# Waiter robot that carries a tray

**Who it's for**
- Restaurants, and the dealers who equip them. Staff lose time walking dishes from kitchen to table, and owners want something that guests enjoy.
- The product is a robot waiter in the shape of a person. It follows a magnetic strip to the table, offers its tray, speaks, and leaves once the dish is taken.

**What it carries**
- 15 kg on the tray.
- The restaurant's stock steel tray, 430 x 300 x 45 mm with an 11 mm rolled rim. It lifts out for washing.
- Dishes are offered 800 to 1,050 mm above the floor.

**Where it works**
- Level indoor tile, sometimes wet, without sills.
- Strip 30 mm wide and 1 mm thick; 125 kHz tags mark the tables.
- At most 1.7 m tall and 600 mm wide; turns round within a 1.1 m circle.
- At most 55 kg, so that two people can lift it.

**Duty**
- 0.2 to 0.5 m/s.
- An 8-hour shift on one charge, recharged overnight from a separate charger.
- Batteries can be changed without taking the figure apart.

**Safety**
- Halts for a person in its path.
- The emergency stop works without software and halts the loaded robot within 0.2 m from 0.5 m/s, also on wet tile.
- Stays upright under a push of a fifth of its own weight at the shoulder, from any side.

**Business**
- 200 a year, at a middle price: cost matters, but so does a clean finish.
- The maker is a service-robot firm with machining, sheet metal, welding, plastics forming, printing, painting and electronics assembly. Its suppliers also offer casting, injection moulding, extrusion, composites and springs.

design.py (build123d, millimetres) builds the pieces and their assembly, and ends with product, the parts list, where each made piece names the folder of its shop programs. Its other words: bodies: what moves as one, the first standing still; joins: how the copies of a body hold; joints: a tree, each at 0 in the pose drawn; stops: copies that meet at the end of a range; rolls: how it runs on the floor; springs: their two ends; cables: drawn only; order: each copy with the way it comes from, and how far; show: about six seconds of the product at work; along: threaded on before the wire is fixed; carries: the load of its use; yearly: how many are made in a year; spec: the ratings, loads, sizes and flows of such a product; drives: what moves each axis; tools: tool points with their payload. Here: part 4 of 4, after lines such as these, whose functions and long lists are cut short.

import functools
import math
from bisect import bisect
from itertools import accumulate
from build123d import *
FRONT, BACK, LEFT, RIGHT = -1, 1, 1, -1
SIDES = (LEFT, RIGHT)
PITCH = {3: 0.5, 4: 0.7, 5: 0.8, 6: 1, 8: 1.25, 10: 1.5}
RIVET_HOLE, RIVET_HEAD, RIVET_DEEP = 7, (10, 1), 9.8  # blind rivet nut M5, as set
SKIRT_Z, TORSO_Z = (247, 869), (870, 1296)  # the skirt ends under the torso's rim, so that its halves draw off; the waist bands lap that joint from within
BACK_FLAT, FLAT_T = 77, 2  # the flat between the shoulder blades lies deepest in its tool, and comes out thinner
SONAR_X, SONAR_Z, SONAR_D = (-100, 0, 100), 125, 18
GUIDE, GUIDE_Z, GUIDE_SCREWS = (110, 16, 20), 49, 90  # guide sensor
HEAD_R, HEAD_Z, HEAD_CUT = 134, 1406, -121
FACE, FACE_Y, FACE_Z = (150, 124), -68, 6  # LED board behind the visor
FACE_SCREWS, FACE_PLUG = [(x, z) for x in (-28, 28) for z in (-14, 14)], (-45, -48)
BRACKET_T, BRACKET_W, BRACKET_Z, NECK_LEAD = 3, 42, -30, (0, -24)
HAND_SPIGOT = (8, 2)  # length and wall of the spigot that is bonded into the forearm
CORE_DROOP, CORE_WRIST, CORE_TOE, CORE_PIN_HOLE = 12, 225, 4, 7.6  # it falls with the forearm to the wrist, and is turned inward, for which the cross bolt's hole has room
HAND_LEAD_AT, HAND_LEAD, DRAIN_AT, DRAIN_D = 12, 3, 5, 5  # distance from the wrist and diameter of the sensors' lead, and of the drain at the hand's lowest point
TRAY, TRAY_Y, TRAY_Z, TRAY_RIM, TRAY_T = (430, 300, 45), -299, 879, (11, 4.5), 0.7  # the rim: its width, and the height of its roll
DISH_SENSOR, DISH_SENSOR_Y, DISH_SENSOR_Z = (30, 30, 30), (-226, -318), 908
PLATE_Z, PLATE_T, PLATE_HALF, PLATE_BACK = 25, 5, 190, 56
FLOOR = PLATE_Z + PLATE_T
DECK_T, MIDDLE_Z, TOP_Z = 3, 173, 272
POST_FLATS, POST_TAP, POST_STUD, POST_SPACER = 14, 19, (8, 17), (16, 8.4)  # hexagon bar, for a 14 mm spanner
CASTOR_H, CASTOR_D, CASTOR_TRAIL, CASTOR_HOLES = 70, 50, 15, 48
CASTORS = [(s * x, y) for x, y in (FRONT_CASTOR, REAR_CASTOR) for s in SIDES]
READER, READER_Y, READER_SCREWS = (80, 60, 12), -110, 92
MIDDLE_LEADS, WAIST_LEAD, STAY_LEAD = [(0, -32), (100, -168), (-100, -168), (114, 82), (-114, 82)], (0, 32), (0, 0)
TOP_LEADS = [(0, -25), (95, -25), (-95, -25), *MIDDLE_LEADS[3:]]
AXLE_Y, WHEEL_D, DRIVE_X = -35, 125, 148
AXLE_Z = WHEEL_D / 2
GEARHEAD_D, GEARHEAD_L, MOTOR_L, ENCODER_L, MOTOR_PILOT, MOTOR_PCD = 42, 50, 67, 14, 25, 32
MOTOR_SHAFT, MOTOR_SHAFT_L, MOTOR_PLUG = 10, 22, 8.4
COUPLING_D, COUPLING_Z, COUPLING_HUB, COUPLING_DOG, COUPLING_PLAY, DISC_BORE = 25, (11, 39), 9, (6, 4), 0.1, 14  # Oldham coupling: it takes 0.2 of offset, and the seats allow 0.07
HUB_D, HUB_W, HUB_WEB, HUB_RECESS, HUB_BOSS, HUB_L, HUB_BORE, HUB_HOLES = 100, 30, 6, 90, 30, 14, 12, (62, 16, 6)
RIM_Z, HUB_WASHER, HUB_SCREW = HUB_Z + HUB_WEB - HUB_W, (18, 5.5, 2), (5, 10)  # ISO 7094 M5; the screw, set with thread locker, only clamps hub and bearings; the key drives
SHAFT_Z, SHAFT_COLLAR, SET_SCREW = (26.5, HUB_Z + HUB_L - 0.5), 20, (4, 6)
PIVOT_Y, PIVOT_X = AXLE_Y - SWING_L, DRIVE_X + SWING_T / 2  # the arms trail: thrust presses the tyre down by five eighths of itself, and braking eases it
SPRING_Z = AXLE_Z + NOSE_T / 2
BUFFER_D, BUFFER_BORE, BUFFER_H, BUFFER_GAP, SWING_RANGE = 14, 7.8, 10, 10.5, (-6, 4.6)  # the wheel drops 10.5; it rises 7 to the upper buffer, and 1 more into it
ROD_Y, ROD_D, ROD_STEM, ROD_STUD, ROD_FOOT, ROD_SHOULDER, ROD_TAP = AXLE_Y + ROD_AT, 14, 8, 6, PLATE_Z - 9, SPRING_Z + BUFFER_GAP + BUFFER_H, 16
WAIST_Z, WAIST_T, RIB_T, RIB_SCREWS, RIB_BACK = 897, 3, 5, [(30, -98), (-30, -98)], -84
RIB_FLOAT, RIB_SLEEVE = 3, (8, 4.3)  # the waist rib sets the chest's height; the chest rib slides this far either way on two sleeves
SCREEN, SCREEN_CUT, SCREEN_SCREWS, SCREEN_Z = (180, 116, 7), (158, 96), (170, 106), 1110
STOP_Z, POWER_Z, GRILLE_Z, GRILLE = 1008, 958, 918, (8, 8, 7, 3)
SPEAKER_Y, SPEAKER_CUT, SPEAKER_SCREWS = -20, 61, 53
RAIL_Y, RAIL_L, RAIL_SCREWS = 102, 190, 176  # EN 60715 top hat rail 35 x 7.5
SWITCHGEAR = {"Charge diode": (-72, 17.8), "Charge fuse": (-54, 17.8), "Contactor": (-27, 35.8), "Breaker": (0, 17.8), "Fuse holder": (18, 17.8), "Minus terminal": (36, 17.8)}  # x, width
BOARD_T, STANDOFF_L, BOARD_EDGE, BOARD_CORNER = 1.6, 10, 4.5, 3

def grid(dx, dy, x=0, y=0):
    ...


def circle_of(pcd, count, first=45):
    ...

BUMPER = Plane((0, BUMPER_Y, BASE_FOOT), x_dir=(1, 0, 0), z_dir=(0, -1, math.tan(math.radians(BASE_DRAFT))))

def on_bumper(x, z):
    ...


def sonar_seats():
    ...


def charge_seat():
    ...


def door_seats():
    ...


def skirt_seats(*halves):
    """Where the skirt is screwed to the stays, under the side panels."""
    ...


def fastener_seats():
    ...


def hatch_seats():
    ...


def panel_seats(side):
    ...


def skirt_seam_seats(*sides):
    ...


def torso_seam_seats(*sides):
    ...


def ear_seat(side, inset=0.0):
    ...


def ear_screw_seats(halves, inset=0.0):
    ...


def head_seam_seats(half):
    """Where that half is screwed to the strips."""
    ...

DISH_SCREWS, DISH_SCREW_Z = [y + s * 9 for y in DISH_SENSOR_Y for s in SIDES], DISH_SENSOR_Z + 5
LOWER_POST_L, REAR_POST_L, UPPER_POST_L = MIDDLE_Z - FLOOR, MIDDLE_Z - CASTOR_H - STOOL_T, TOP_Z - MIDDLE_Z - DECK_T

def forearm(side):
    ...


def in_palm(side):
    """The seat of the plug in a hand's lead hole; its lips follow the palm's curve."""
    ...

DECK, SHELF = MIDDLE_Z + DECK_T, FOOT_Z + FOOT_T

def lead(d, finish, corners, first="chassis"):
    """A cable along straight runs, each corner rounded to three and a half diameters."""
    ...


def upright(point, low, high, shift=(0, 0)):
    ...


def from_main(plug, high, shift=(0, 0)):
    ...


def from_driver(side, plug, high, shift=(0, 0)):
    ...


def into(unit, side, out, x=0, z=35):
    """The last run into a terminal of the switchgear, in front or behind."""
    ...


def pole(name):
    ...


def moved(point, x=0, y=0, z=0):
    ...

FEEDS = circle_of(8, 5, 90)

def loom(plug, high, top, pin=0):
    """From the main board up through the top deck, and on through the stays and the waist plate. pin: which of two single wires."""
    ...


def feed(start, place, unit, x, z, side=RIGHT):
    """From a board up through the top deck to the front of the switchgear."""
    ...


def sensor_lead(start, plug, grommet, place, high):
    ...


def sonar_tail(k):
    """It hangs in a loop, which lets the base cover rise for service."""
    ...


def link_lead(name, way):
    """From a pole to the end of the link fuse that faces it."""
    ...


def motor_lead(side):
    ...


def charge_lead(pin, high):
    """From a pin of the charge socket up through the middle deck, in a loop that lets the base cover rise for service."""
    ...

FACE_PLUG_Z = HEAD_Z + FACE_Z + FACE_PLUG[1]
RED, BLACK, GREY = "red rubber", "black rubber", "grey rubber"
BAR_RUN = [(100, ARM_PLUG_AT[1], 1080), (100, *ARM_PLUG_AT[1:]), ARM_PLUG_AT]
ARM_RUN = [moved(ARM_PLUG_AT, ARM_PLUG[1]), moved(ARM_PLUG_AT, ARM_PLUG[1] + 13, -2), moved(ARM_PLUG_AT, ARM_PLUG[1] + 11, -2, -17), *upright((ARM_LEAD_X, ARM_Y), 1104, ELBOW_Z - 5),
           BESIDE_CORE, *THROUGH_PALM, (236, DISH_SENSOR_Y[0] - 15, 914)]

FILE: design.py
# Supply rails
#   24 V battery, 20 Ah: two 12 V lead batteries in series, with a 25 A fuse in their link, through the 16 A breaker. The main board reads this rail, and holds the drives off when it is flat
#   Charge, 29 V and 5 A: pin 1 of the socket, blocking diode, 6 A fuse, breaker; pin 2 is minus. The diode keeps the open pins dead.
#     The charger's plug bridges pin 3 to pin 2; at plug "charge" that takes the drive from the contactor's transistor, whatever the controller does
#   24 V drive, 4.6 A rated and 10 A peak: breaker, contactor, right driver board, left driver board; each board feeds one motor (2.3 A, limited to 5 A).
#     From the left one's plug "through" it goes on to the main board's plug "rail". There 150 ohms from the stop circuit charge the drivers' capacitors, and the controller
#     closes the contactor once they are within 2 V. If the rail keeps the battery's full voltage with the coil off, a contact has welded, and the controller refuses to drive
#   24 V logic, 1 A: breaker, 3 A fuse, main board, power switch; it feeds the sonars, the guide sensor, the screen, the face and the contactor's coil
#   5 V, 1.5 A: from the converter on the main board to the controller, the voice chip, the encoders, the card reader and the dish sensors
# Motor and encoder: one six-core cable to plug "motor" of its driver board, whose plug "control" takes PWM, current sense and counts to the main board
# Stop button: its closed contact lies in series with the contactor's coil (plugs "stop" and "coil"), so it cuts the drives and leaves the logic on.
#   Through a gate on the main board it also puts both bridges to sleep, whatever contactor and controller do
# Brake: whenever the contactor is off, its two closed contacts put each motor across the 3.3 ohm resistor on its driver board (plug "brake").
#   With 15 kg on the tray that stops it from 0.5 m/s in 0.1 m, or 0.16 m on wet tiles. It is for level floors, and can be pushed slowly by hand
# Sonars (0 to 10 V, divided and clamped), guide sensor and screen (RS-232), card reader, face, loudspeaker: one cable each to the main board's plug of that name
#   The fourth core of each sonar's cable is its sync line; the main board joins the three, so that the sonars fire in turn. The robot stops 0.3 m before the tray's edge would touch
# Dish sensors: one four-core cable to plug "dish", which parts at the M8 plug in the left shoulder and at each sensor; power switch: two wires to plug "power"
# Keying: reader, dish sensors, recording lead, loudspeaker and charge interlock have PH plugs, a series that carries no 24 V here. Stop button and coil have latching
#   Micro-Fit plugs of two and three ways, and the brakes NV plugs, which don't go on the supply's VH sockets
CABLES = [
    lead(4, RED, link_lead("lower link", -1)),
    lead(4, RED, link_lead("upper link", 1)),
    lead(4, RED, [pole("plus"), moved(pole("plus"), -34), moved(pole("plus"), -34, -25, -14), moved(pole("plus"), -25, -56, -30), *upright(MIDDLE_LEADS[4], 137, 206),
                  *upright(TOP_LEADS[1], 206, SHELF + 35, FEEDS[0]), (0, -5, SHELF + 35), *into("Breaker", FRONT, 20)]),
    lead(4, BLACK, [pole("minus"), moved(pole("minus"), 56, 3), moved(pole("minus"), 58, -70), *upright(MIDDLE_LEADS[3], 130, SHELF + 18, FEEDS[0]), (60, RAIL_Y + 56, SHELF + 18), *into("Minus terminal", BACK, 16, 0, 18)]),
    lead(3, RED, [*into("Breaker", BACK, 15, -3, 28)[::-1], *into("Contactor", BACK, 15, 0, 28)]),
    lead(2, RED, [*into("Breaker", BACK, 12, 2, 20)[::-1], *into("Fuse holder", BACK, 12, 0, 20)]),
    lead(3, RED, [*charge_lead(1, 225), *upright(TOP_LEADS[4], 225, SHELF + 28), (-105, RAIL_Y - 54, SHELF + 28), *into("Charge diode", FRONT, 14, 0, 28)]),
    lead(2.5, RED, [*into("Charge diode", BACK, 11)[::-1], *into("Charge fuse", BACK, 11)]),
    lead(2.5, RED, [*(ahead := into("Charge fuse", FRONT, 12))[::-1], moved(ahead[0], z=53), moved((behind := into("Breaker", BACK, 14, -4, 42))[0], z=46), *behind]),
    lead(3, BLACK, [*charge_lead(2, SHELF + 28), (60, RAIL_Y + 54, SHELF + 28), *into("Minus terminal", BACK, 14, 0, 28)]),
    lead(2, GREY, [*charge_lead(3, 240), (104, -90, 240), *from_main("charge", 240)[::-1]]),
    *(lead(4, GREY, feed(from_driver(s, "brake", high), place, "Contactor", x, z, LEFT)) for s, high, place, x, z in ((LEFT, 236, 3, 12, 12), (RIGHT, 252, 2, 3, 27))),
    lead(3, RED, feed(from_driver(RIGHT, "supply", 232, (0, 2.5)), 0, "Contactor", 9, 42)),
    lead(3, BLACK, feed(from_driver(RIGHT, "supply", 226, (0, -2.5)), 1, "Minus terminal", -3, 22)),
    lead(2.5, RED, feed(from_main("supply", 238, (0, 2.5)), 2, "Fuse holder", 0, 28)),
    lead(2.5, BLACK, feed(from_main("supply", 244, (0, -2.5)), 3, "Minus terminal", 3, 16)),
    lead(3, GREY, feed(from_main("coil", 250), 4, "Contactor", -9, 35)),
    *(lead(3, colour, [*from_driver(RIGHT, "through", 212, (0, y)), *from_driver(LEFT, "supply", 212, (0, y))[::-1]]) for colour, y in ((RED, 2.5), (BLACK, -2.5))),
    lead(4, GREY, [*from_driver(LEFT, "through", 212), *from_main("rail", 212)[::-1]]),
    *(lead(5, BLACK, motor_lead(s), f"{name} swing arm") for s, name in zip(SIDES, ("left", "right"))),
    *(lead(3.5, GREY, [*from_main(f"{name} driver", 212), *from_driver(s, "control", 212)[::-1]]) for s, name in zip(SIDES, ("left", "right"))),
    lead(4, BLACK, sensor_lead(sonar_tail(0), "sonar 1", 2, 2, 216)),
    lead(4, BLACK, sensor_lead(sonar_tail(1), "sonar 2", 2, 0, 232)),
    lead(4, BLACK, sensor_lead(sonar_tail(2), "sonar 3", 1, 2, 216)),
    lead(4, BLACK, sensor_lead([tuple(on_bumper(0, GUIDE_Z).origin), (0, -250, GUIDE_Z), (-40, -225, 95)], "guide", 2, 1, 224)),
    lead(4, BLACK, sensor_lead(upright((0, READER_Y), PLATE_Z, 100), "reader", 1, 0, 224)),
    lead(4, GREY, [*loom("screen", 236, 918), (24, 8, 965), (24, 8, SCREEN_Z - 30), (24, BACK_FLAT - 22, SCREEN_Z - 30)]),
    lead(4, GREY, [*loom("face", 242, 918), (0, 4, 975), *upright(NECK_LEAD, 1090, TORSO_Z[1] + 7), *upright((FACE_PLUG[0], -36), HEAD_Z - 72, FACE_PLUG_Z), (FACE_PLUG[0], FACE_Y, FACE_PLUG_Z)]),
    lead(3, GREY, [*loom("dish", 248, 918), (10, 0, 950), (70, -8, 1030), *BAR_RUN]),
    lead(HAND_LEAD, GREY, ARM_RUN),
    lead(3, GREY, [(226, DISH_SENSOR_Y[0] - 15, 914), (226, DISH_SENSOR_Y[1] + 15, 914)]),
    lead(3, BLACK, [*loom("speaker", 230, 0)[:6], (-36, SPEAKER_Y, 800), (-40, SPEAKER_Y, WAIST_Z - 11), (-26.5, SPEAKER_Y, WAIST_Z - 11)]),
    *(lead(2, RED, [*loom("stop", 256 + 2 * s, 914, s), (14 * s, 8, 945), (5 * s, 10, 985), (5 * s, 10, STOP_Z), (5 * s, BACK_FLAT - 41, STOP_Z)]) for s in SIDES),
    *(lead(2, BLACK, [*loom("power", 220 + 2 * s, 914, s), (4.75 * s, 20, 935), (4.75 * s, 20, POWER_Z), (4.75 * s, BACK_FLAT - 37, POWER_Z)]) for s in SIDES),
]


# ---- The product
def copies(name, *numbers):
    """Copies by number; one number n stands for 1 to n."""
    first, last = numbers if len(numbers) == 2 else (1, numbers[0])
    return [f"{name}-{k}" for k in range(first, last + 1)]


def share(name, each, k):
    """The copies that belong to the k-th of several like groups."""
    return copies(name, each * (k - 1) + 1, each * k)


def made(material, finish, *names):
    return {name: {"folder": name.lower().replace(" ", "_"), "material": material, "finish": finish} for name in names}


def standard(title, *names, **more):
    return {name: {"bought": title, **more} for name in names}

def unit(title, finish, material, grams, **more):
    return {"bought": title, "finish": finish, "material": material, "grams": grams, **more}


def thread(male, d, start, end, pitch=None):
    return {"male": male, "d": d, "pitch": pitch or PITCH[d], "from": list(start), "to": list(end)}


def put(names, way=None, travel=0, **more):
    return {"put": [names] if isinstance(names, str) else names, **({"from": list(way), "travel": travel} if way else {}), **more}


def group(name, *steps):
    return {"group": name, "steps": list(steps)}


WHITE, BLUE, DARK = "#f4f4f6 paint", "#4552b8 paint", "dark grey paint"
GEAR_MOTOR = "planetary gear motor 42 mm, 24 V 40 W, 51:1, 110 rpm, 2.7 N m, with encoder and 10 mm keyed shaft"
CASTOR = "short-trail swivel castor, top plate 60 x 60, 50 x 20 rubber wheel, trail 15, 40 kg"
STOP_BUTTON = "emergency stop button 22 mm, 40 mm head, twist release, 1 NC 6 A"
POWER_SWITCH = "latching push button switch 19 mm, 24 V 3 A"
TOUCH_SCREEN = "touch screen 7 inch, RS-232, 24 V 3 W"
SONAR = "ultrasonic sensor M18, 0.07 to 1 m, 24 V 0.5 W, output 0 to 10 V, with a sync line for multiplex operation"
CHARGE_SOCKET = "charge socket GX16-3, 7 A"
DISH_EYE = "diffuse photoelectric sensor 30 x 30 x 30, 5 V 0.1 W"
ABOVE, BELOW, AHEAD, BEHIND = (0, 0, 1), (0, 0, -1), (0, -1, 0), (0, 1, 0)
NAMED_SIDES = [(1, LEFT, "left"), (2, RIGHT, "right")]
CASTOR_NUMBERS = range(1, len(CASTORS) + 1)

PIECES = {
    **made("ABS", WHITE, "Skirt front", "Skirt back", "Hatch", "Torso front", "Torso back", "Head front", "Head back"),
    **made("ABS", BLUE, "Base cover", "Battery door", "Hem band", "Left side panel", "Right side panel", "Collar"),
    **made("PA6", WHITE, "Upper arm"),
    **made("PA6", BLUE, "Forearm"),
    **made("PA12", WHITE, "Hand"),
    **made("PA12", BLUE, "Ear", "Hem tab", "Left shoulder housing", "Right shoulder housing", "Shoulder cover", "Sensor nose"),
    **made("PA12", "white plastic", "Left skirt strip", "Right skirt strip", "Left torso strip", "Right torso strip", "Crown strip", "Left cheek strip", "Right cheek strip",
           "Front waist band", "Rear waist band"),
    **made("acrylic", "#1c0f10 clear", "Visor"),
    **made("ABS", "#140c0c plastic", "Face liner"),
    **made("ABS", "white plastic", "Waist rib", "Chest rib", "Elbow rib", "Shoulder rib", "Elbow plate", "Screw pad", "Battery strap"),
    **made("rubber EPDM", "white rubber", "Shoulder seal"),
    **made("rubber EPDM", "black rubber", "Battery mat"),
    **made("foam", "black foam", "Strap pad"),
    **made("mild steel S235", DARK, "Bottom plate", "Castor bridge", "Battery pan", "Foot plate", "Front upright", "Rear upright", "Waist plate", "Shoulder plate", "Shoulder bar", "Neck post", "Neck plate",
           "Lower stay", "Upper stay", "Shoulder clamp", "Battery holder"),
    **made("mild steel S235", "zinc steel", "Head bracket", "Arm core"),
    **made("free-cutting steel 11SMnPb30", "zinc steel", "Lower post", "Rear post", "Upper post", "Spring rod"),
    **made("steel C45", "blackened steel", "Wheel shaft", "Pivot pin", "Bearing spacer"),
    **made("aluminium 5052-H32", "aluminium", "Middle deck", "Top deck"),
    **made("aluminium 6061-T6", "aluminium", "Swing arm", "Pivot support", "Bearing housing", "Wheel hub"),
    **made("stainless steel 304", "stainless steel", "Tray carrier"),
    **made("spring steel", "zinc steel", "Suspension spring"),
    **made("FR4", "green plastic", "Main board", "Driver board"),
    **made("FR4", "black plastic", "Face board"),
    **standard("ISO7380 M3x6", "Board screw", "Speaker screw", "Screen screw", "Face screw"),
    **standard("ISO7380 M3x8", "Guide screw", "Sensor screw"),
    **standard("ISO7380 M4x8", "Reader screw", "Skirt screw", "Hem screw", "Rail screw"),
    **standard("ISO7380 M3x10", "Rib screw"),
    **standard("ISO7380 M4x10", "Base screw"),
    **standard("ISO7380 M4x12", "Ear screw"),
    **standard("ISO7380 M4x16", "Chest screw"),
    **standard("ISO7380 M5x8", "Neck screw", "Back screw"),
    **standard("ISO7380 M5x10", "Foot screw", "Hub screw"),
    **standard("ISO7380 M5x16", "Strap screw"),
    **standard("ISO7380 M5x30", "Carrier screw"),
    **standard("ISO7380 M6x16", "Support screw", "Rod screw"),
    **standard("ISO4762 M4x12", "Motor screw"),
    **standard("ISO4762 M4x16", "Housing screw"),
    **standard("ISO4762 M6x25", "Pinch screw"),
    **standard("ISO4762 M6x45", "Shoulder bolt"),
    **standard("ISO4762 M8x20", "Post screw", "Frame screw"),
    **standard("ISO4762 M8x30", "Holder screw"),
    **standard("ISO4762 M8x65", "Rear post screw"),
    **standard("ISO2338 4x12", "Support dowel"),
    **standard("ISO4017 M6x10", "Castor bolt"),
    **standard("ISO4026 M4x6", "Set screw"),
    **standard("ISO7040 M6", "Shoulder nut", "Rod nut"),
    **standard("CLINCH M3", "Face nut"),
    **standard("CLINCH M4", "Base nut", "Hem nut", "Rail nut", "Ear nut"),
    **standard("CLINCH M6", "Castor nut"),
    **standard("TAPPING 2.9x13", "Hatch screw", "Panel screw", "Door screw"),
    **standard("TAPPING 2.9x9.5", "Link fuse screw", "Waist band screw", "Cheek screw"),
    **standard("TAPPING 2.9x9.5", "Skirt seam screw", "Torso seam screw", "Head seam screw", finish=WHITE),
    **standard("ISO7089 M5", "Bar washer"),
    **standard("DIN6799 6", "Pin clip"),
    **standard("BEARING 6002", "Bearing outer ring", "Bearing inner ring"),
    "Bearing circlip": unit("circlip DIN472 32 x 1.2", "blackened steel", "spring steel", 2.2, flexible=True),
    "Pivot bush": unit("flanged sintered bush 8 x 12 x 8, flange 16 x 2", "bronze", "sintered bronze", 4.5),
    "Wheel key": unit("parallel key DIN6885 A 4 x 4 x 10", "steel", "steel C45", 1.2),
    "Coupling key": unit("parallel key DIN6885 A 3 x 3 x 10", "steel", "steel C45", 0.7),
    "Coupling hub": unit("Oldham coupling hub 25, bore 10 with keyway", "stainless steel", "stainless steel 303", 31,
                         threads=[thread(False, SET_SCREW[0], (-COUPLING_D / 2, 0, COUPLING_HUB / 2), (-MOTOR_SHAFT / 2, 0, COUPLING_HUB / 2))]),
    "Coupling disc": unit("Oldham coupling disc 25, 9 N m", "black plastic", "acetal (POM)", 4),
    "Base washer": unit("large washer ISO7093 M4", "zinc steel", "mild steel S235", 0.8),
    "Strap washer": unit("large washer ISO7093 M5", "zinc steel", "mild steel S235", 1.2),
    "Hub washer": unit("extra large washer ISO7094 M5", "zinc steel", "mild steel S235", 3.6),
    "Post spacer": unit("spacer sleeve M8, 16 x 40", "zinc steel", "mild steel S235", 46),
    "Holder spacer": unit("spacer sleeve M8, 16 x 9", "zinc steel", "mild steel S235", 10),
    "Chest sleeve": unit("spacer sleeve M4, 8 x 11", "zinc steel", "mild steel S235", 3.1),
    "Panel fastener": unit("pair of self-adhesive reclosable mushroom pads, 20 across, 6 mated", "black plastic", "PA6", 0.8),
    "Rib washer": unit("penny washer M3 x 9 x 0.8", "zinc steel", "mild steel S235", 0.4),
    "Cable tie": unit("nylon cable tie 3.6 wide, as tightened round the loom", "black plastic", "PA6", 0.4, flexible=True),
    "Tyre": unit("polyurethane tyre 125 x 30, bore 100", "dark grey rubber", "TPU", 154),
    "Buffer": unit("polyurethane buffer sleeve 14 x 7.8 x 10, 80 Shore A", "black rubber", "TPU", 1.3),
    "Grommet": unit("slit rubber grommet for a 20 mm hole, bore 15, 3 mm panel", "black rubber", "rubber", 2, flexible=True),
    "Arm plug": unit("M8 cable plug and socket, 4 pins, keyed, as mated", "black plastic", "PA6", 8),
    # The grommets of the hands are bedded in food-grade silicone
    "Palm seal": unit("soft rubber washer 20 x 9.5 x 2.5", "white rubber", "rubber", 0.7, flexible=True),
    "Lead grommet": unit("slit sealing grommet for a 12 mm hole and a 3 mm cable, 2.5 mm wall", "white rubber", "rubber", 1.1, flexible=True),
    "Blind grommet": unit("blind rubber grommet for a 12 mm hole, 2.5 mm wall", "white rubber", "rubber", 1.1, flexible=True),
    "Core plug": unit("short end plug for tube 20 x 2", "black plastic", "LDPE", 1.2),
    "Carrier spacer": unit("spacer sleeve M5, 10 x 15", "stainless steel", "stainless steel 304", 6.7),
    **{name: unit("standoff M3 x 10, male-female", "brass", "brass C360", 2.2, threads=[thread(True, 3, (0, 0, 0), (0, 0, -6)), thread(False, 3, (0, 0, STANDOFF_L), (0, 0, STANDOFF_L - 6))])
       for name in ("Board standoff", "Face standoff")},
    "Back standoff": unit("standoff M5 x 40, male-female", "brass", "brass C360", 18, threads=[thread(True, 5, (0, 0, 0), (0, 0, -10)), thread(False, 5, (0, 0, 40), (0, 0, 30))]),
    **{name: unit("steel rivet nut M5 with a flat head, as set", "zinc steel", "mild steel S235", 2, threads=[thread(False, 5, (0, 0, 5.5 - RIVET_DEEP), (0, 0, -RIVET_DEEP))])
       for name in ("Core nut", "Upright nut", "Bar nut")},
    "Gearhead": unit(GEAR_MOTOR, "steel", "steel C45", 350, threads=[thread(False, 4, (*p, 0), (*p, -8)) for p in circle_of(MOTOR_PCD, 4)]),
    "Motor": unit(GEAR_MOTOR, "zinc steel", "mild steel S235", 352),
    "Motor shaft": unit(GEAR_MOTOR, "steel", "steel C45", 12),
    "Castor plate": unit(CASTOR, "zinc steel", "mild steel S235", 86),
    "Castor fork": unit(CASTOR, "zinc steel", "mild steel S235", 93),
    "Castor wheel": unit(CASTOR, "grey rubber", "rubber", 33),
    "Battery": unit("sealed AGM lead battery 12 V 20 Ah, 181 x 77 x 167", "dark grey plastic", "ABS", 6000),
    "Pole boot": unit("insulating boot for an M5 lug, 18 x 12", "red rubber", "rubber", 2.5),
    "Link fuse": unit("splash-proof blade fuse holder with fuse 25 A", "black plastic", "PA6", 14),
    "Card reader": unit("RFID floor card reader 125 kHz, 5 V 0.3 W", "black plastic", "ABS", 70),
    "Guide sensor": unit("magnetic guide sensor, 8 channels, RS-232, 24 V 1 W", "black plastic", "ABS", 60, threads=[thread(False, 3, (s * GUIDE_SCREWS / 2, 0, 0), (s * GUIDE_SCREWS / 2, 0, 8)) for s in SIDES]),
    "Sonar": unit(SONAR, "black plastic", "PBT-GF30", 14, threads=[thread(True, SONAR_D, (0, 0, 0), (0, 0, -24), 1)]),
    "Sonar nut": unit("panel nut M18 x 1", "black plastic", "PA6", 1.2, threads=[thread(False, SONAR_D, (0, 0, 0), (0, 0, 4), 1)]),
    "Charge socket": unit(CHARGE_SOCKET, "chrome", "zinc", 14, threads=[thread(True, 16, (0, 0, 0), (0, 0, 11.5), 1)]),
    "Charge socket nut": unit("panel nut M16 x 1", "chrome", "brass C360", 1.4, threads=[thread(False, 16, (0, 0, 0), (0, 0, 2), 1)]),
    "Rail": unit("top hat rail EN 60715 35 x 7.5, 190 long", "zinc steel", "galvanised steel DX51D", 68),
    "Contactor": unit("modular contactor 25 A, 2 NO + 2 NC, coil 24 V DC 2 W", "light grey plastic", "PA6", 210),
    "Breaker": unit("DC circuit breaker 16 A, 1 pole", "light grey plastic", "PA6", 110),
    "Fuse holder": unit("modular fuse holder 10 x 38 with fuse 3 A", "light grey plastic", "PA6", 65),
    "Charge fuse": unit("modular fuse holder 10 x 38 with fuse 6 A", "light grey plastic", "PA6", 65),
    "Charge diode": unit("modular Schottky blocking diode 10 A", "light grey plastic", "PA6", 60),
    "Minus terminal": unit("distribution terminal block 6 way, 32 A", "blue plastic", "PA6", 70),
    "Loudspeaker": unit("loudspeaker 66 mm, 8 ohm 3 W", "black paint", "mild steel S235", 150),
    "Touch screen": unit(TOUCH_SCREEN, "black plastic", "ABS", 330, threads=[thread(False, 3, (*p, 0), (*p, 5)) for p in grid(*SCREEN_SCREWS)]),
    "Screen glass": unit(TOUCH_SCREEN, "#16222e plastic", "glass", 33),
    "Stop button body": unit(STOP_BUTTON, "yellow plastic", "PA6", 22, threads=[thread(True, 22, (0, 0, 0), (0, 0, -13), 1.5)]),
    "Stop button head": unit(STOP_BUTTON, "red plastic", "PA6", 14),
    "Stop button nut": unit("panel nut M22 x 1.5", "black plastic", "PA6", 2, threads=[thread(False, 22, (0, 0, 0), (0, 0, 6), 1.5)]),
    "Power switch": unit(POWER_SWITCH, "stainless steel", "stainless steel 304", 22, threads=[thread(True, 19, (0, 0, 0), (0, 0, -16), 1)]),
    "Power button": unit(POWER_SWITCH, "stainless steel", "stainless steel 304", 3),
    "Power switch nut": unit("panel nut M19 x 1", "chrome", "brass C360", 3.4, threads=[thread(False, 19, (0, 0, 0), (0, 0, 3), 1)]),
    # The dish sensors look across the tray just over its rim, where every dish passes as it is taken
    "Dish sensor": unit(DISH_EYE, "white plastic", "ABS", 24, threads=[thread(False, 3, (s * 9, DISH_SCREW_Z - DISH_SENSOR_Z, 0), (s * 9, DISH_SCREW_Z - DISH_SENSOR_Z, 8)) for s in SIDES]),
    "Dish sensor lens": unit(DISH_EYE, "#20141a plastic", "acrylic", 0.3),
    "Tray": unit("stainless catering tray 430 x 300 x 45, rolled rim", "stainless steel", "stainless steel 304", 1020),
    "Platter": unit("melamine platter 300 x 200", "white plastic", "melamine", 290, prop=True),
    "Scarf": unit("neck scarf, hemmed", "#6b3f9e fabric", "fabric", 30),
}
PIECES["Spring rod"]["threads"] = [thread(True, ROD_STUD, (0, 0, ROD_FOOT), (0, 0, FLOOR - 3))]
PIECES["Upper post"]["threads"] = [thread(True, POST_STUD[0], (0, 0, -POST_STUD[1]), (0, 0, -2))]
PIECES["Lower post"]["threads"], PIECES["Rear post"]["threads"] = ([thread(False, POST_STUD[0], (0, 0, top), (0, 0, top - POST_TAP))] for top in (LOWER_POST_L, REAR_POST_L))

SPRUNG = [("Swing arm", 1), ("Pivot bush", 2), ("Gearhead", 1), ("Motor", 1), ("Motor screw", 4), ("Bearing housing", 1), ("Housing screw", 4), ("Bearing outer ring", 2), ("Bearing circlip", 1)]
TURNING = [("Wheel shaft", 1), ("Motor shaft", 1), ("Coupling hub", 2), ("Coupling disc", 1), ("Coupling key", 2), ("Set screw", 2),
           ("Bearing inner ring", 2), ("Bearing spacer", 2), ("Wheel key", 1), ("Wheel hub", 1), ("Tyre", 1), ("Hub washer", 1), ("Hub screw", 1)]
BODIES = {
    "chassis": ["Bottom plate-1"],
    **{f"{side} {name}": [c for piece, each in members for c in share(piece, each, k)] for k, _, side in NAMED_SIDES for name, members in (("swing arm", SPRUNG), ("wheel", TURNING))},
    **{f"castor {part} {k}": [f"Castor {part}-{k}"] for k in CASTOR_NUMBERS for part in ("fork", "wheel")},
    "stop button": ["Stop button head-1"], "power button": ["Power button-1"], "dish": ["Platter-1"],
}

HEAD_STRIPS = [*copies("Crown strip", 2), "Left cheek strip-1", "Right cheek strip-1"]
UPRIGHT_COPIES = [*copies("Front upright", 2), *copies("Rear upright", 2)]
CLINCHED = [(copies("Rail nut", 2), "Top deck-1"), (copies("Base nut", 5), "Middle deck-1"), (copies("Hem nut", 5), "Top deck-1"), (copies("Ear nut", 4), "Head bracket-1"),
            (copies("Face nut", 4), "Head bracket-1"), (copies("Castor nut", 8), "Castor bridge-1"), (copies("Castor nut", 9, 16), "Battery pan-1")]
JOINS = [
    *([tube, plate, "weld"] for tube in UPRIGHT_COPIES for plate in ("Foot plate-1", "Waist plate-1", "Shoulder plate-1")),
    *([tube, stay, "weld"] for tube in copies("Rear upright", 2) for stay in ("Lower stay-1", "Upper stay-1")),
    *([dowel, "Bottom plate-1", "press"] for dowel in copies("Support dowel", 4)),
    ["Shoulder bar-1", "Shoulder plate-1", "weld"], ["Neck post-1", "Shoulder bar-1", "weld"], ["Neck plate-1", "Neck post-1", "weld"],
    *(join for k in (1, 2) for join in ([f"Shoulder clamp-{k}", "Shoulder bar-1", "weld"], [f"Shoulder clamp-{k}", f"Arm core-{k}", "clamp"], [f"Core plug-{k}", f"Arm core-{k}", "press"])),
    *([f"Pivot bush-{n}", f"Swing arm-{(n + 1) // 2}", "press"] for n in range(1, 5)),  # bushes are sold 0.04 over their H7 hole, and drawn at size
    *([f"Bearing outer ring-{n}", f"Bearing housing-{(n + 1) // 2}", "press"] for n in range(1, 5)),
    *([f"Bearing inner ring-{n}", f"Wheel shaft-{(n + 1) // 2}", "press"] for n in range(1, 5)),
    *([f"Tyre-{k}", f"Wheel hub-{k}", "glue"] for k in (1, 2)),
    *([f"{name}-1", "Rail-1", "snap"] for name in SWITCHGEAR),
    *(join for k in (1, 2) for join in ([f"Buffer-{k}", "Bottom plate-1", "glue"], [f"Buffer-{k + 2}", f"Spring rod-{k}", "press"])),
    *([f"{side} {part} strip-1", f"{part.title()} front-1", "glue"] for side in ("Left", "Right") for part in ("skirt", "torso")),
    *([strip, "Head front-1", "glue"] for strip in HEAD_STRIPS),
    *([pad, "Battery holder-1", "glue"] for pad in copies("Strap pad", 2, 3)),
    ["Lead grommet-1", "Hand-1", "snap"], ["Blind grommet-1", "Hand-2", "snap"],
    *([a + "-1", b + "-1", "glue"] for a, b in (("Sensor nose", "Base cover"), ("Hem tab", "Skirt front"), ("Strap pad", "Battery strap"),
                                                 ("Waist rib", "Torso front"), ("Chest rib", "Torso front"), ("Face liner", "Head front"), ("Visor", "Face liner"))),
    *([f"{a}-{k}", f"{b}-{k}", "glue"] for k in (1, 2) for a, b in (("Elbow plate", "Upper arm"), ("Forearm", "Elbow plate"), ("Hand", "Forearm"), ("Shoulder seal", "Shoulder cover"))),
    *([f"Palm seal-{n}", f"Carrier spacer-{n}", "press"] for n in range(1, 5)),
    *([pad, "Skirt back-1", "glue"] for pad in copies("Screw pad", 8)),
    *([pad, "Base cover-1", "glue"] for pad in copies("Screw pad", 9, 12)),
    *([pad, shell, "glue"] for k, _, side in NAMED_SIDES for pad in share("Panel fastener", 3, k) for shell in ("Skirt front-1", f"{side.title()} side panel-1")),
    *([f"{rib_name}-{k}", f"{name}-{k}", "glue"] for k in (1, 2) for rib_name in ("Elbow rib", "Shoulder rib") for name in ("Arm core", "Upper arm")),
    *([boot, f"Battery-{k}", "press"] for k in (1, 2) for boot in share("Pole boot", 2, k)),
    ["Battery-1", "Battery pan-1", "rests"], ["Battery mat-1", "Battery-1", "rests"], ["Battery-2", "Battery mat-1", "rests"],  # strap and holder also clamp them, their pads squeezed by a third
    *([nut, sheet, "press"] for nuts, sheet in CLINCHED for nut in nuts),
    *([nut, f"{tube}-{k}", "crimp"] for name, tube in (("Core nut", "Arm core"), ("Upright nut", "Rear upright")) for k in (1, 2) for nut in share(name, 2, k)),
    *([nut, "Shoulder bar-1", "crimp"] for nut in copies("Bar nut", 2)),
    ["Tray-1", "Tray carrier-1", "rests"], ["Collar-1", "Torso front-1", "rests"], ["Collar-1", "Torso back-1", "rests"],
    ["Grommet-11", "Waist plate-1", "snap"], ["Cable tie-1", "Grommet-11", "rests"],  # the tie is tight round the loom, whose weight it sets on the grommet
    ["Scarf-1", "Collar-1", "rests"],  # it is also knotted round the neck
]

JOINTS = [
    *({"name": f"{side} suspension", "type": "hinge", "on": "chassis", "moves": f"{side} swing arm", "at": [s * PIVOT_X, PIVOT_Y, AXLE_Z], "axis": [1, 0, 0], "range": list(SWING_RANGE)}
      for _, s, side in NAMED_SIDES),
    *({"name": f"{side} wheel", "type": "hinge", "on": f"{side} swing arm", "moves": f"{side} wheel", "at": [s * (DRIVE_X + RIM_Z + HUB_W / 2), AXLE_Y, AXLE_Z], "axis": [1, 0, 0]} for _, s, side in NAMED_SIDES),
    *({"name": f"castor swivel {k}", "type": "hinge", "on": "chassis", "moves": f"castor fork {k}", "at": [x, y, CASTOR_H], "axis": [0, 0, 1]} for k, (x, y) in enumerate(CASTORS, 1)),
    *({"name": f"castor wheel {k}", "type": "hinge", "on": f"castor fork {k}", "moves": f"castor wheel {k}", "at": [x, y + CASTOR_TRAIL, CASTOR_D / 2], "axis": [1, 0, 0]} for k, (x, y) in enumerate(CASTORS, 1)),
    {"name": "stop", "type": "slide", "on": "chassis", "moves": "stop button", "at": [0, BACK_FLAT, STOP_Z], "axis": list(AHEAD), "range": [0, 5], "holds_by": ["Stop button head-1", "Stop button body-1"]},
    {"name": "power", "type": "slide", "on": "chassis", "moves": "power button", "at": [0, BACK_FLAT, POWER_Z], "axis": list(AHEAD), "range": [0, 2.5], "holds_by": ["Power button-1", "Power switch-1"]},
    {"name": "dish", "type": "slide", "on": "chassis", "moves": "dish", "at": [0, TRAY_Y, TRAY_Z], "axis": list(ABOVE), "range": [0, 120], "loose": True},
]


def drive_steps(k, s, side):
    out, inward = (s, 0, 0), (-s, 0, 0)
    (bush_out, bush_in), spacers = share("Pivot bush", 2, k), share("Bearing spacer", 2, k)
    hubs, keys, set_screws = (share(name, 2, k) for name in ("Coupling hub", "Coupling key", "Set screw"))
    bearings = [list(pair) for pair in zip(share("Bearing outer ring", 2, k), share("Bearing inner ring", 2, k))]
    return [
        group(f"{side} shaft", put(f"Wheel shaft-{k}"), put(keys[1], AHEAD, 15), put(hubs[1], inward, 20), put(set_screws[1], BEHIND, 15)),
        group(f"{side} spindle", put(f"Bearing housing-{k}"), put(bearings[0], out, 35), put(spacers[0], out, 25), put(bearings[1], out, 20), put(f"Bearing circlip-{k}", out, 10), put(f"@{side} shaft", inward, 90)),
        group(f"{side} wheel", put(f"Wheel hub-{k}"), put(f"Tyre-{k}", inward, 35)),
        group(f"{side} motor", put([f"Gearhead-{k}", f"Motor-{k}", f"Motor shaft-{k}"]), put(keys[0], (0, 0, -s), 25)),
        group(f"{side} drive", put(f"Swing arm-{k}"), put(bush_out, out, 12), put(bush_in, inward, 12), put(f"@{side} motor", inward, 30), put(share("Motor screw", 4, k), out, 30),
              put(hubs[0], out, 20), put(set_screws[0], (0, 0, s), 40), put(f"Coupling disc-{k}", out, 15), put(f"@{side} spindle", out, 25), put(share("Housing screw", 4, k), out, 90),
              put(spacers[1], out, 45), put(f"Wheel key-{k}", AHEAD, 35), put(f"@{side} wheel", out, 60), put(f"Hub washer-{k}", out, 20), put(f"Hub screw-{k}", out, 20)),
    ]


def arm_steps(k, s, side):
    housing_copy = f"{side.title()} shoulder housing-1"
    off_wrist = [round(v, 4) for v in Plane(forearm(s)).z_dir * (HAND_SPIGOT[0] + 1)]
    down_core = lambda reach, drop=0: [round(v, 4) for v in Vector(0, -reach, -drop).rotate(Axis.Z, -s * CORE_TOE)]
    return [
        group(f"{side} arm", put(f"Arm core-{k}"), put(share("Core nut", 2, k), ABOVE, 20), put(f"Core plug-{k}", down_core(1), 15), put(f"Elbow plate-{k}", ABOVE, 320),
              put(f"Elbow rib-{k}", ABOVE, 240), put(f"Shoulder rib-{k}", ABOVE, 95), put(f"Upper arm-{k}", ABOVE, 330),
              put(f"Forearm-{k}", path=[[0, -110, -4], down_core(180, 32), down_core(140)]), put(f"Hand-{k}", path=[off_wrist, down_core(120)]),
              put(share("Carrier spacer", 2, k), ABOVE, 15), put(share("Palm seal", 2, k), ABOVE, 15), *each_along("Lead grommet" if s == LEFT else "Blind grommet", [Plane(in_palm(s))], 15)),
        put(housing_copy, (s, 0, 0), 100), put(f"@{side} arm", BELOW, 90), put(share("Pinch screw", 2, k), AHEAD, 60), *([put("Arm plug-1", AHEAD, 50)] if s == LEFT else []),
        put(f"Shoulder seal-{k}", AHEAD, 20), put(f"Shoulder cover-{k}", AHEAD, 45), put(share("Shoulder bolt", 2, k), AHEAD, 80), put(share("Shoulder nut", 2, k), BEHIND, 30),
    ]


def each_along(name, seats, travel, first=1):
    return [put(f"{name}-{k}", [round(v, 4) for v in seat.z_dir], travel) for k, seat in enumerate(seats, first)]


OFF_BUMPER, ON_BUMPER, DOWN_BUMPER = ([round(v, 4) for v in way] for way in (BUMPER.z_dir, -BUMPER.z_dir, -BUMPER.y_dir))
# Service: breaker, fuses, contactor and the battery holder's screws lie behind the hatch. The batteries slide out through the battery door, with the link fuse pulled,
# the strap off and the holder slackened. The side panels unscrew and pull off their pads, and bare the screws of the skirt's halves. Hem band and base cover then lift with all
# wiring in place: both by 115, which opens the boards and then the wheels. The back of the torso comes off with the head's back off and the collar lifted; an offset driver
# reaches its seam screws beside the arms
ORDER = [
    *(step for side in NAMED_SIDES for step in drive_steps(*side)),
    group("bridge", put("Castor bridge-1"), put(copies("Castor nut", 8), ABOVE, 10)), group("pan", put("Battery pan-1"), put(copies("Castor nut", 9, 16), ABOVE, 10)),
    put("Bottom plate-1"), put(copies("Support dowel", 4), ABOVE, 20), put(copies("Pivot support", 2), ABOVE, 20), put(copies("Support screw", 4), BELOW, 20), put(copies("Buffer", 2), ABOVE, 50),
    put("Card reader-1", BELOW, 10), put(copies("Reader screw", 2), BELOW, 20),
    *(step for k, s, side in NAMED_SIDES for step in (put(f"@{side} drive", ABOVE, 90), put(f"Pivot pin-{k}", (s, 0, 0), 70), put(f"Pin clip-{k}", ABOVE, 70))),
    *(step for k, _, side in NAMED_SIDES for step in (group(f"{side} rod", put(f"Spring rod-{k}"), put(f"Buffer-{k + 2}", BELOW, 70)), put(f"@{side} rod", ABOVE, 110))),
    put(copies("Rod nut", 2), BELOW, 20), put(copies("Suspension spring", 2), ABOVE, 115),
    put("@bridge", ABOVE, 150), put(copies("Foot screw", 4), ABOVE, 150), put("@pan", BEHIND, 120), put(copies("Foot screw", 5, 8), BELOW, 30),
    *(put([f"Castor {part}-{k}" for part in ("plate", "fork", "wheel")], BELOW, 80) for k in CASTOR_NUMBERS), put(copies("Castor bolt", 16), BELOW, 90),
    put(copies("Lower post", 2), ABOVE, 150), put(copies("Post screw", 2), BELOW, 50),
    *(put(f"Post spacer-{k}", (s, 0, 0), 110) for k, s, _ in NAMED_SIDES), put(copies("Rear post", 4), ABOVE, 110), put(copies("Rear post screw", 2), BELOW, 90), put(copies("Post screw", 3, 4), BELOW, 90),
    group("middle deck", put("Middle deck-1"), put(copies("Base nut", 5), BELOW, 10)), put("@middle deck", ABOVE, 80),
    put(copies("Rod screw", 2), ABOVE, 90), put(copies("Upper post", 4), ABOVE, 80),
    put(copies("Grommet", 5), ABOVE, 110), put(copies("Holder spacer", 2), ABOVE, 110),
    group("holder", put("Battery holder-1"), put(copies("Strap pad", 2, 3), BELOW, 15)), put("@holder", path=[[0, 15, 0], [0, 0, 260]]),
    put(copies("Board standoff", 12), ABOVE, 110), put(["Main board-1", *copies("Driver board", 2)], ABOVE, 100), put(copies("Board screw", 12), ABOVE, 100),
    group("base cover", put("Base cover-1"), *each_along("Sonar", sonar_seats(), 30), *each_along("Sonar nut", [seat.reverse() for seat in sonar_seats()], 25),
          put("Sensor nose-1", OFF_BUMPER, 30), put("Guide sensor-1", DOWN_BUMPER, 35), put(copies("Guide screw", 2), ON_BUMPER, 15),
          *each_along("Charge socket", [charge_seat().reverse()], 20), *each_along("Charge socket nut", [charge_seat()], 15),
          *each_along("Screw pad", [seat.reverse() for seat in door_seats()], 20, 9)),
    group("top deck", put("Top deck-1"), put([*copies("Hem nut", 5), *copies("Rail nut", 2)], BELOW, 10)), put("@top deck", ABOVE, 10), put(copies("Grommet", 6, 10), ABOVE, 15),
    put("@base cover", ABOVE, 260), put(copies("Base washer", 5), ABOVE, 110), put(copies("Base screw", 5), ABOVE, 110), put("Hem band-1", ABOVE, 100), put(copies("Hem screw", 5), ABOVE, 15),
    group("yoke", put("Shoulder bar-1"), *(put(f"Shoulder clamp-{k}", (s, 0, 0), 10) for k, s, _ in NAMED_SIDES)),
    group("frame", put("Foot plate-1"), put(UPRIGHT_COPIES, ABOVE, 10), put("Lower stay-1", ABOVE, 750), put("Upper stay-1", ABOVE, 485),
          put("Waist plate-1", ABOVE, 250), put("Shoulder plate-1", ABOVE, 10), put("@yoke", ABOVE, 10),
          put("Neck post-1", ABOVE, 10), put("Neck plate-1", ABOVE, 10)),
    put("@frame", ABOVE, 15), put(copies("Frame screw", 4), ABOVE, 30), put("Rail-1", ABOVE, 20), put(copies("Rail screw", 2), ABOVE, 20),
    *(put(f"{name}-1", ABOVE, 90) for name in SWITCHGEAR),
    put(copies("Grommet", 11, 13), ABOVE, 15), put("Cable tie-1", in_place="tied"), put("Loudspeaker-1", ABOVE, 45), put(copies("Speaker screw", 4), ABOVE, 15),
    put([*copies("Upright nut", 4), *copies("Bar nut", 2)], BEHIND, 15), put(copies("Bar washer", 2), BEHIND, 15), put(copies("Back standoff", 6), BEHIND, 15),
    *(put(f"{name} waist band-1", path=[[0, 0, -40], [0, half * 120, 0]]) for name, half in (("Front", FRONT), ("Rear", BACK))), put(copies("Waist band screw", 4), ABOVE, 15),
    put("Battery-1", BEHIND, 220), put("Battery mat-1", BEHIND, 220), put("Battery-2", BEHIND, 220), put(copies("Pole boot", 4), BEHIND, 50),
    group("strap", put("Battery strap-1"), put("Strap pad-1", AHEAD, 15), put("Link fuse-1", BEHIND, 15), put(copies("Link fuse screw", 2), BEHIND, 25)),
    put("@strap", BEHIND, 60), put(copies("Strap washer", 2), BEHIND, 40), put(copies("Strap screw", 2), BEHIND, 50), put(copies("Holder screw", 2), ABOVE, 130),
    put("Battery door-1", BEHIND, 110), *each_along("Door screw", door_seats(), 40),
    group("rear skirt", put("Skirt back-1"), put(copies("Screw pad", 8), AHEAD, 200)), put("@rear skirt", BEHIND, 220),
    group("apron", put("Skirt front-1"), put(["Left skirt strip-1", "Right skirt strip-1"], BEHIND, 30)), put("@apron", AHEAD, 280),
    *each_along("Skirt screw", skirt_seats(FRONT, BACK), 40), *each_along("Skirt seam screw", skirt_seam_seats(*SIDES), 30), *each_along("Panel fastener", fastener_seats(), 30),
    put("Left side panel-1", (1, 0, 0), 130), put("Right side panel-1", (-1, 0, 0), 130), put("Hem tab-1", AHEAD, 60),
    *each_along("Panel screw", [*panel_seats(LEFT), *panel_seats(RIGHT)], 60),
    put("Hatch-1", BEHIND, 80), *each_along("Hatch screw", hatch_seats(), 60),
    group("chest", put("Torso front-1"), put(["Waist rib-1", "Chest rib-1"], BEHIND, 180), put(["Left torso strip-1", "Right torso strip-1"], BEHIND, 30)), put("@chest", path=[[0, 0, RIB_FLOAT / 2], [0, -200, 0]]),
    put(copies("Rib washer", 2), ABOVE, 15), put(copies("Rib screw", 2), ABOVE, 15), put(copies("Chest sleeve", 2), BELOW, 15), put(copies("Chest screw", 2), BELOW, 25),
    group("back", put("Torso back-1"), put(["Touch screen-1", "Screen glass-1"], BEHIND, 30), put(copies("Screen screw", 4), AHEAD, 85),
          put(["Stop button body-1", "Stop button head-1"], BEHIND, 25), put("Stop button nut-1", AHEAD, 80),
          put(["Power switch-1", "Power button-1"], BEHIND, 50), put("Power switch nut-1", AHEAD, 80)),
    put("@back", BEHIND, 200), put(copies("Back screw", 6), BEHIND, 20), *each_along("Torso seam screw", torso_seam_seats(*SIDES), 30), put("Collar-1", ABOVE, 180), put("Scarf-1", in_place="tied"),
    *(step for side in NAMED_SIDES for step in arm_steps(*side)),
    put("Tray carrier-1", path=[[0, 0, 3], [0, -320, 0]]), put(copies("Carrier screw", 4), ABOVE, 70),
    *(put([f"Dish sensor-{k}", f"Dish sensor lens-{k}"], (1, 0, 0), 20) for k in (1, 2)), put(copies("Sensor screw", 4), (-1, 0, 0), 15),
    group("face", put("Head bracket-1"), *each_along("Ear nut", [seat.reverse() for seat in ear_screw_seats(SIDES)], 20), put(copies("Face nut", 4), BEHIND, 20),
          put(copies("Face standoff", 4), AHEAD, 15), put("Face board-1", AHEAD, 10), put(copies("Face screw", 4), AHEAD, 15)),
    put("@face", ABOVE, 40), put(copies("Neck screw", 2), ABOVE, 40),
    group("mask", put("Head front-1"), put(HEAD_STRIPS, BEHIND, 70), *each_along("Cheek screw", head_seam_seats(FRONT), 20), put("Face liner-1", AHEAD, 110), put("Visor-1", AHEAD, 110)),
    put("@mask", AHEAD, 140), put("Head back-1", BEHIND, 140), *each_along("Head seam screw", head_seam_seats(BACK), 20),
    *each_along("Ear", [ear_seat(s) for s in SIDES], 20), *each_along("Ear screw", ear_screw_seats(SIDES), 25),
    put("Tray-1", path=[[0, 0, TRAY[2] + 2], [0, -320, 0]]), put("Platter-1", ABOVE, 70),
]

SPOT_TURN = {"left wheel": 150, "right wheel": -150, **{f"castor swivel {k}": round(math.degrees(math.atan2(y - AXLE_Y, x))) for k, (x, y) in enumerate(CASTORS, 1)}}

product = {
    "name": "Tray-carrying waiter robot",
    "yearly": 200,
    "pieces": PIECES,
    "bodies": BODIES,
    "joins": JOINS,
    "joints": JOINTS,
    "stops": [stop for k, _, side in NAMED_SIDES for stop in ({"joint": f"{side} suspension", "at": SWING_RANGE[1], "between": [f"Swing arm-{k}", f"Buffer-{k + 2}"]},
                                                              {"joint": f"{side} suspension", "at": SWING_RANGE[0], "between": [f"Swing arm-{k}", f"Buffer-{k}"]})],
    "springs": [{"copy": f"Suspension spring-{k}", "from": [f"{side} swing arm", [s * PIVOT_X, ROD_Y, SPRING_Z]], "to": ["chassis", [s * PIVOT_X, ROD_Y, MIDDLE_Z]]} for k, s, side in NAMED_SIDES],
    "drives": [{"joint": f"{side} wheel", "by": [f"Gearhead-{k}", f"Motor shaft-{k}"], "rated": 2.7, "peak": 6, "speed": 660} for k, _, side in NAMED_SIDES],
    "rolls": {"along": list(AHEAD), "wheels": [*([f"{side} wheel", f"Tyre-{k}"] for k, _, side in NAMED_SIDES), *([f"castor wheel {k}", f"Castor wheel-{k}"] for k in CASTOR_NUMBERS)]},
    "tools": [{"on": "Tray-1", "at": [0, TRAY_Y, TRAY_Z], "payload_kg": 15}],
    "carries": [{"on": ["Tray-1"], "newtons": 150}],
    "cables": CABLES,
    "order": ORDER,
    "show": [{"light": True, "seconds": 0.5}, {"move": {"roll": 600}, "seconds": 1.5}, {"move": SPOT_TURN, "seconds": 1.5},
             {"move": {"dish": 120}, "seconds": 0.7}, {"move": dict.fromkeys(["dish", *SPOT_TURN], 0), "seconds": 1.5}, {"move": {"roll": 900}, "seconds": 1}],
    "spec": {"size": [None, None, HEAD_Z + HEAD_R], "grams": 45000, "volts": 24, "watts": 48, "run_hours": 8},
}
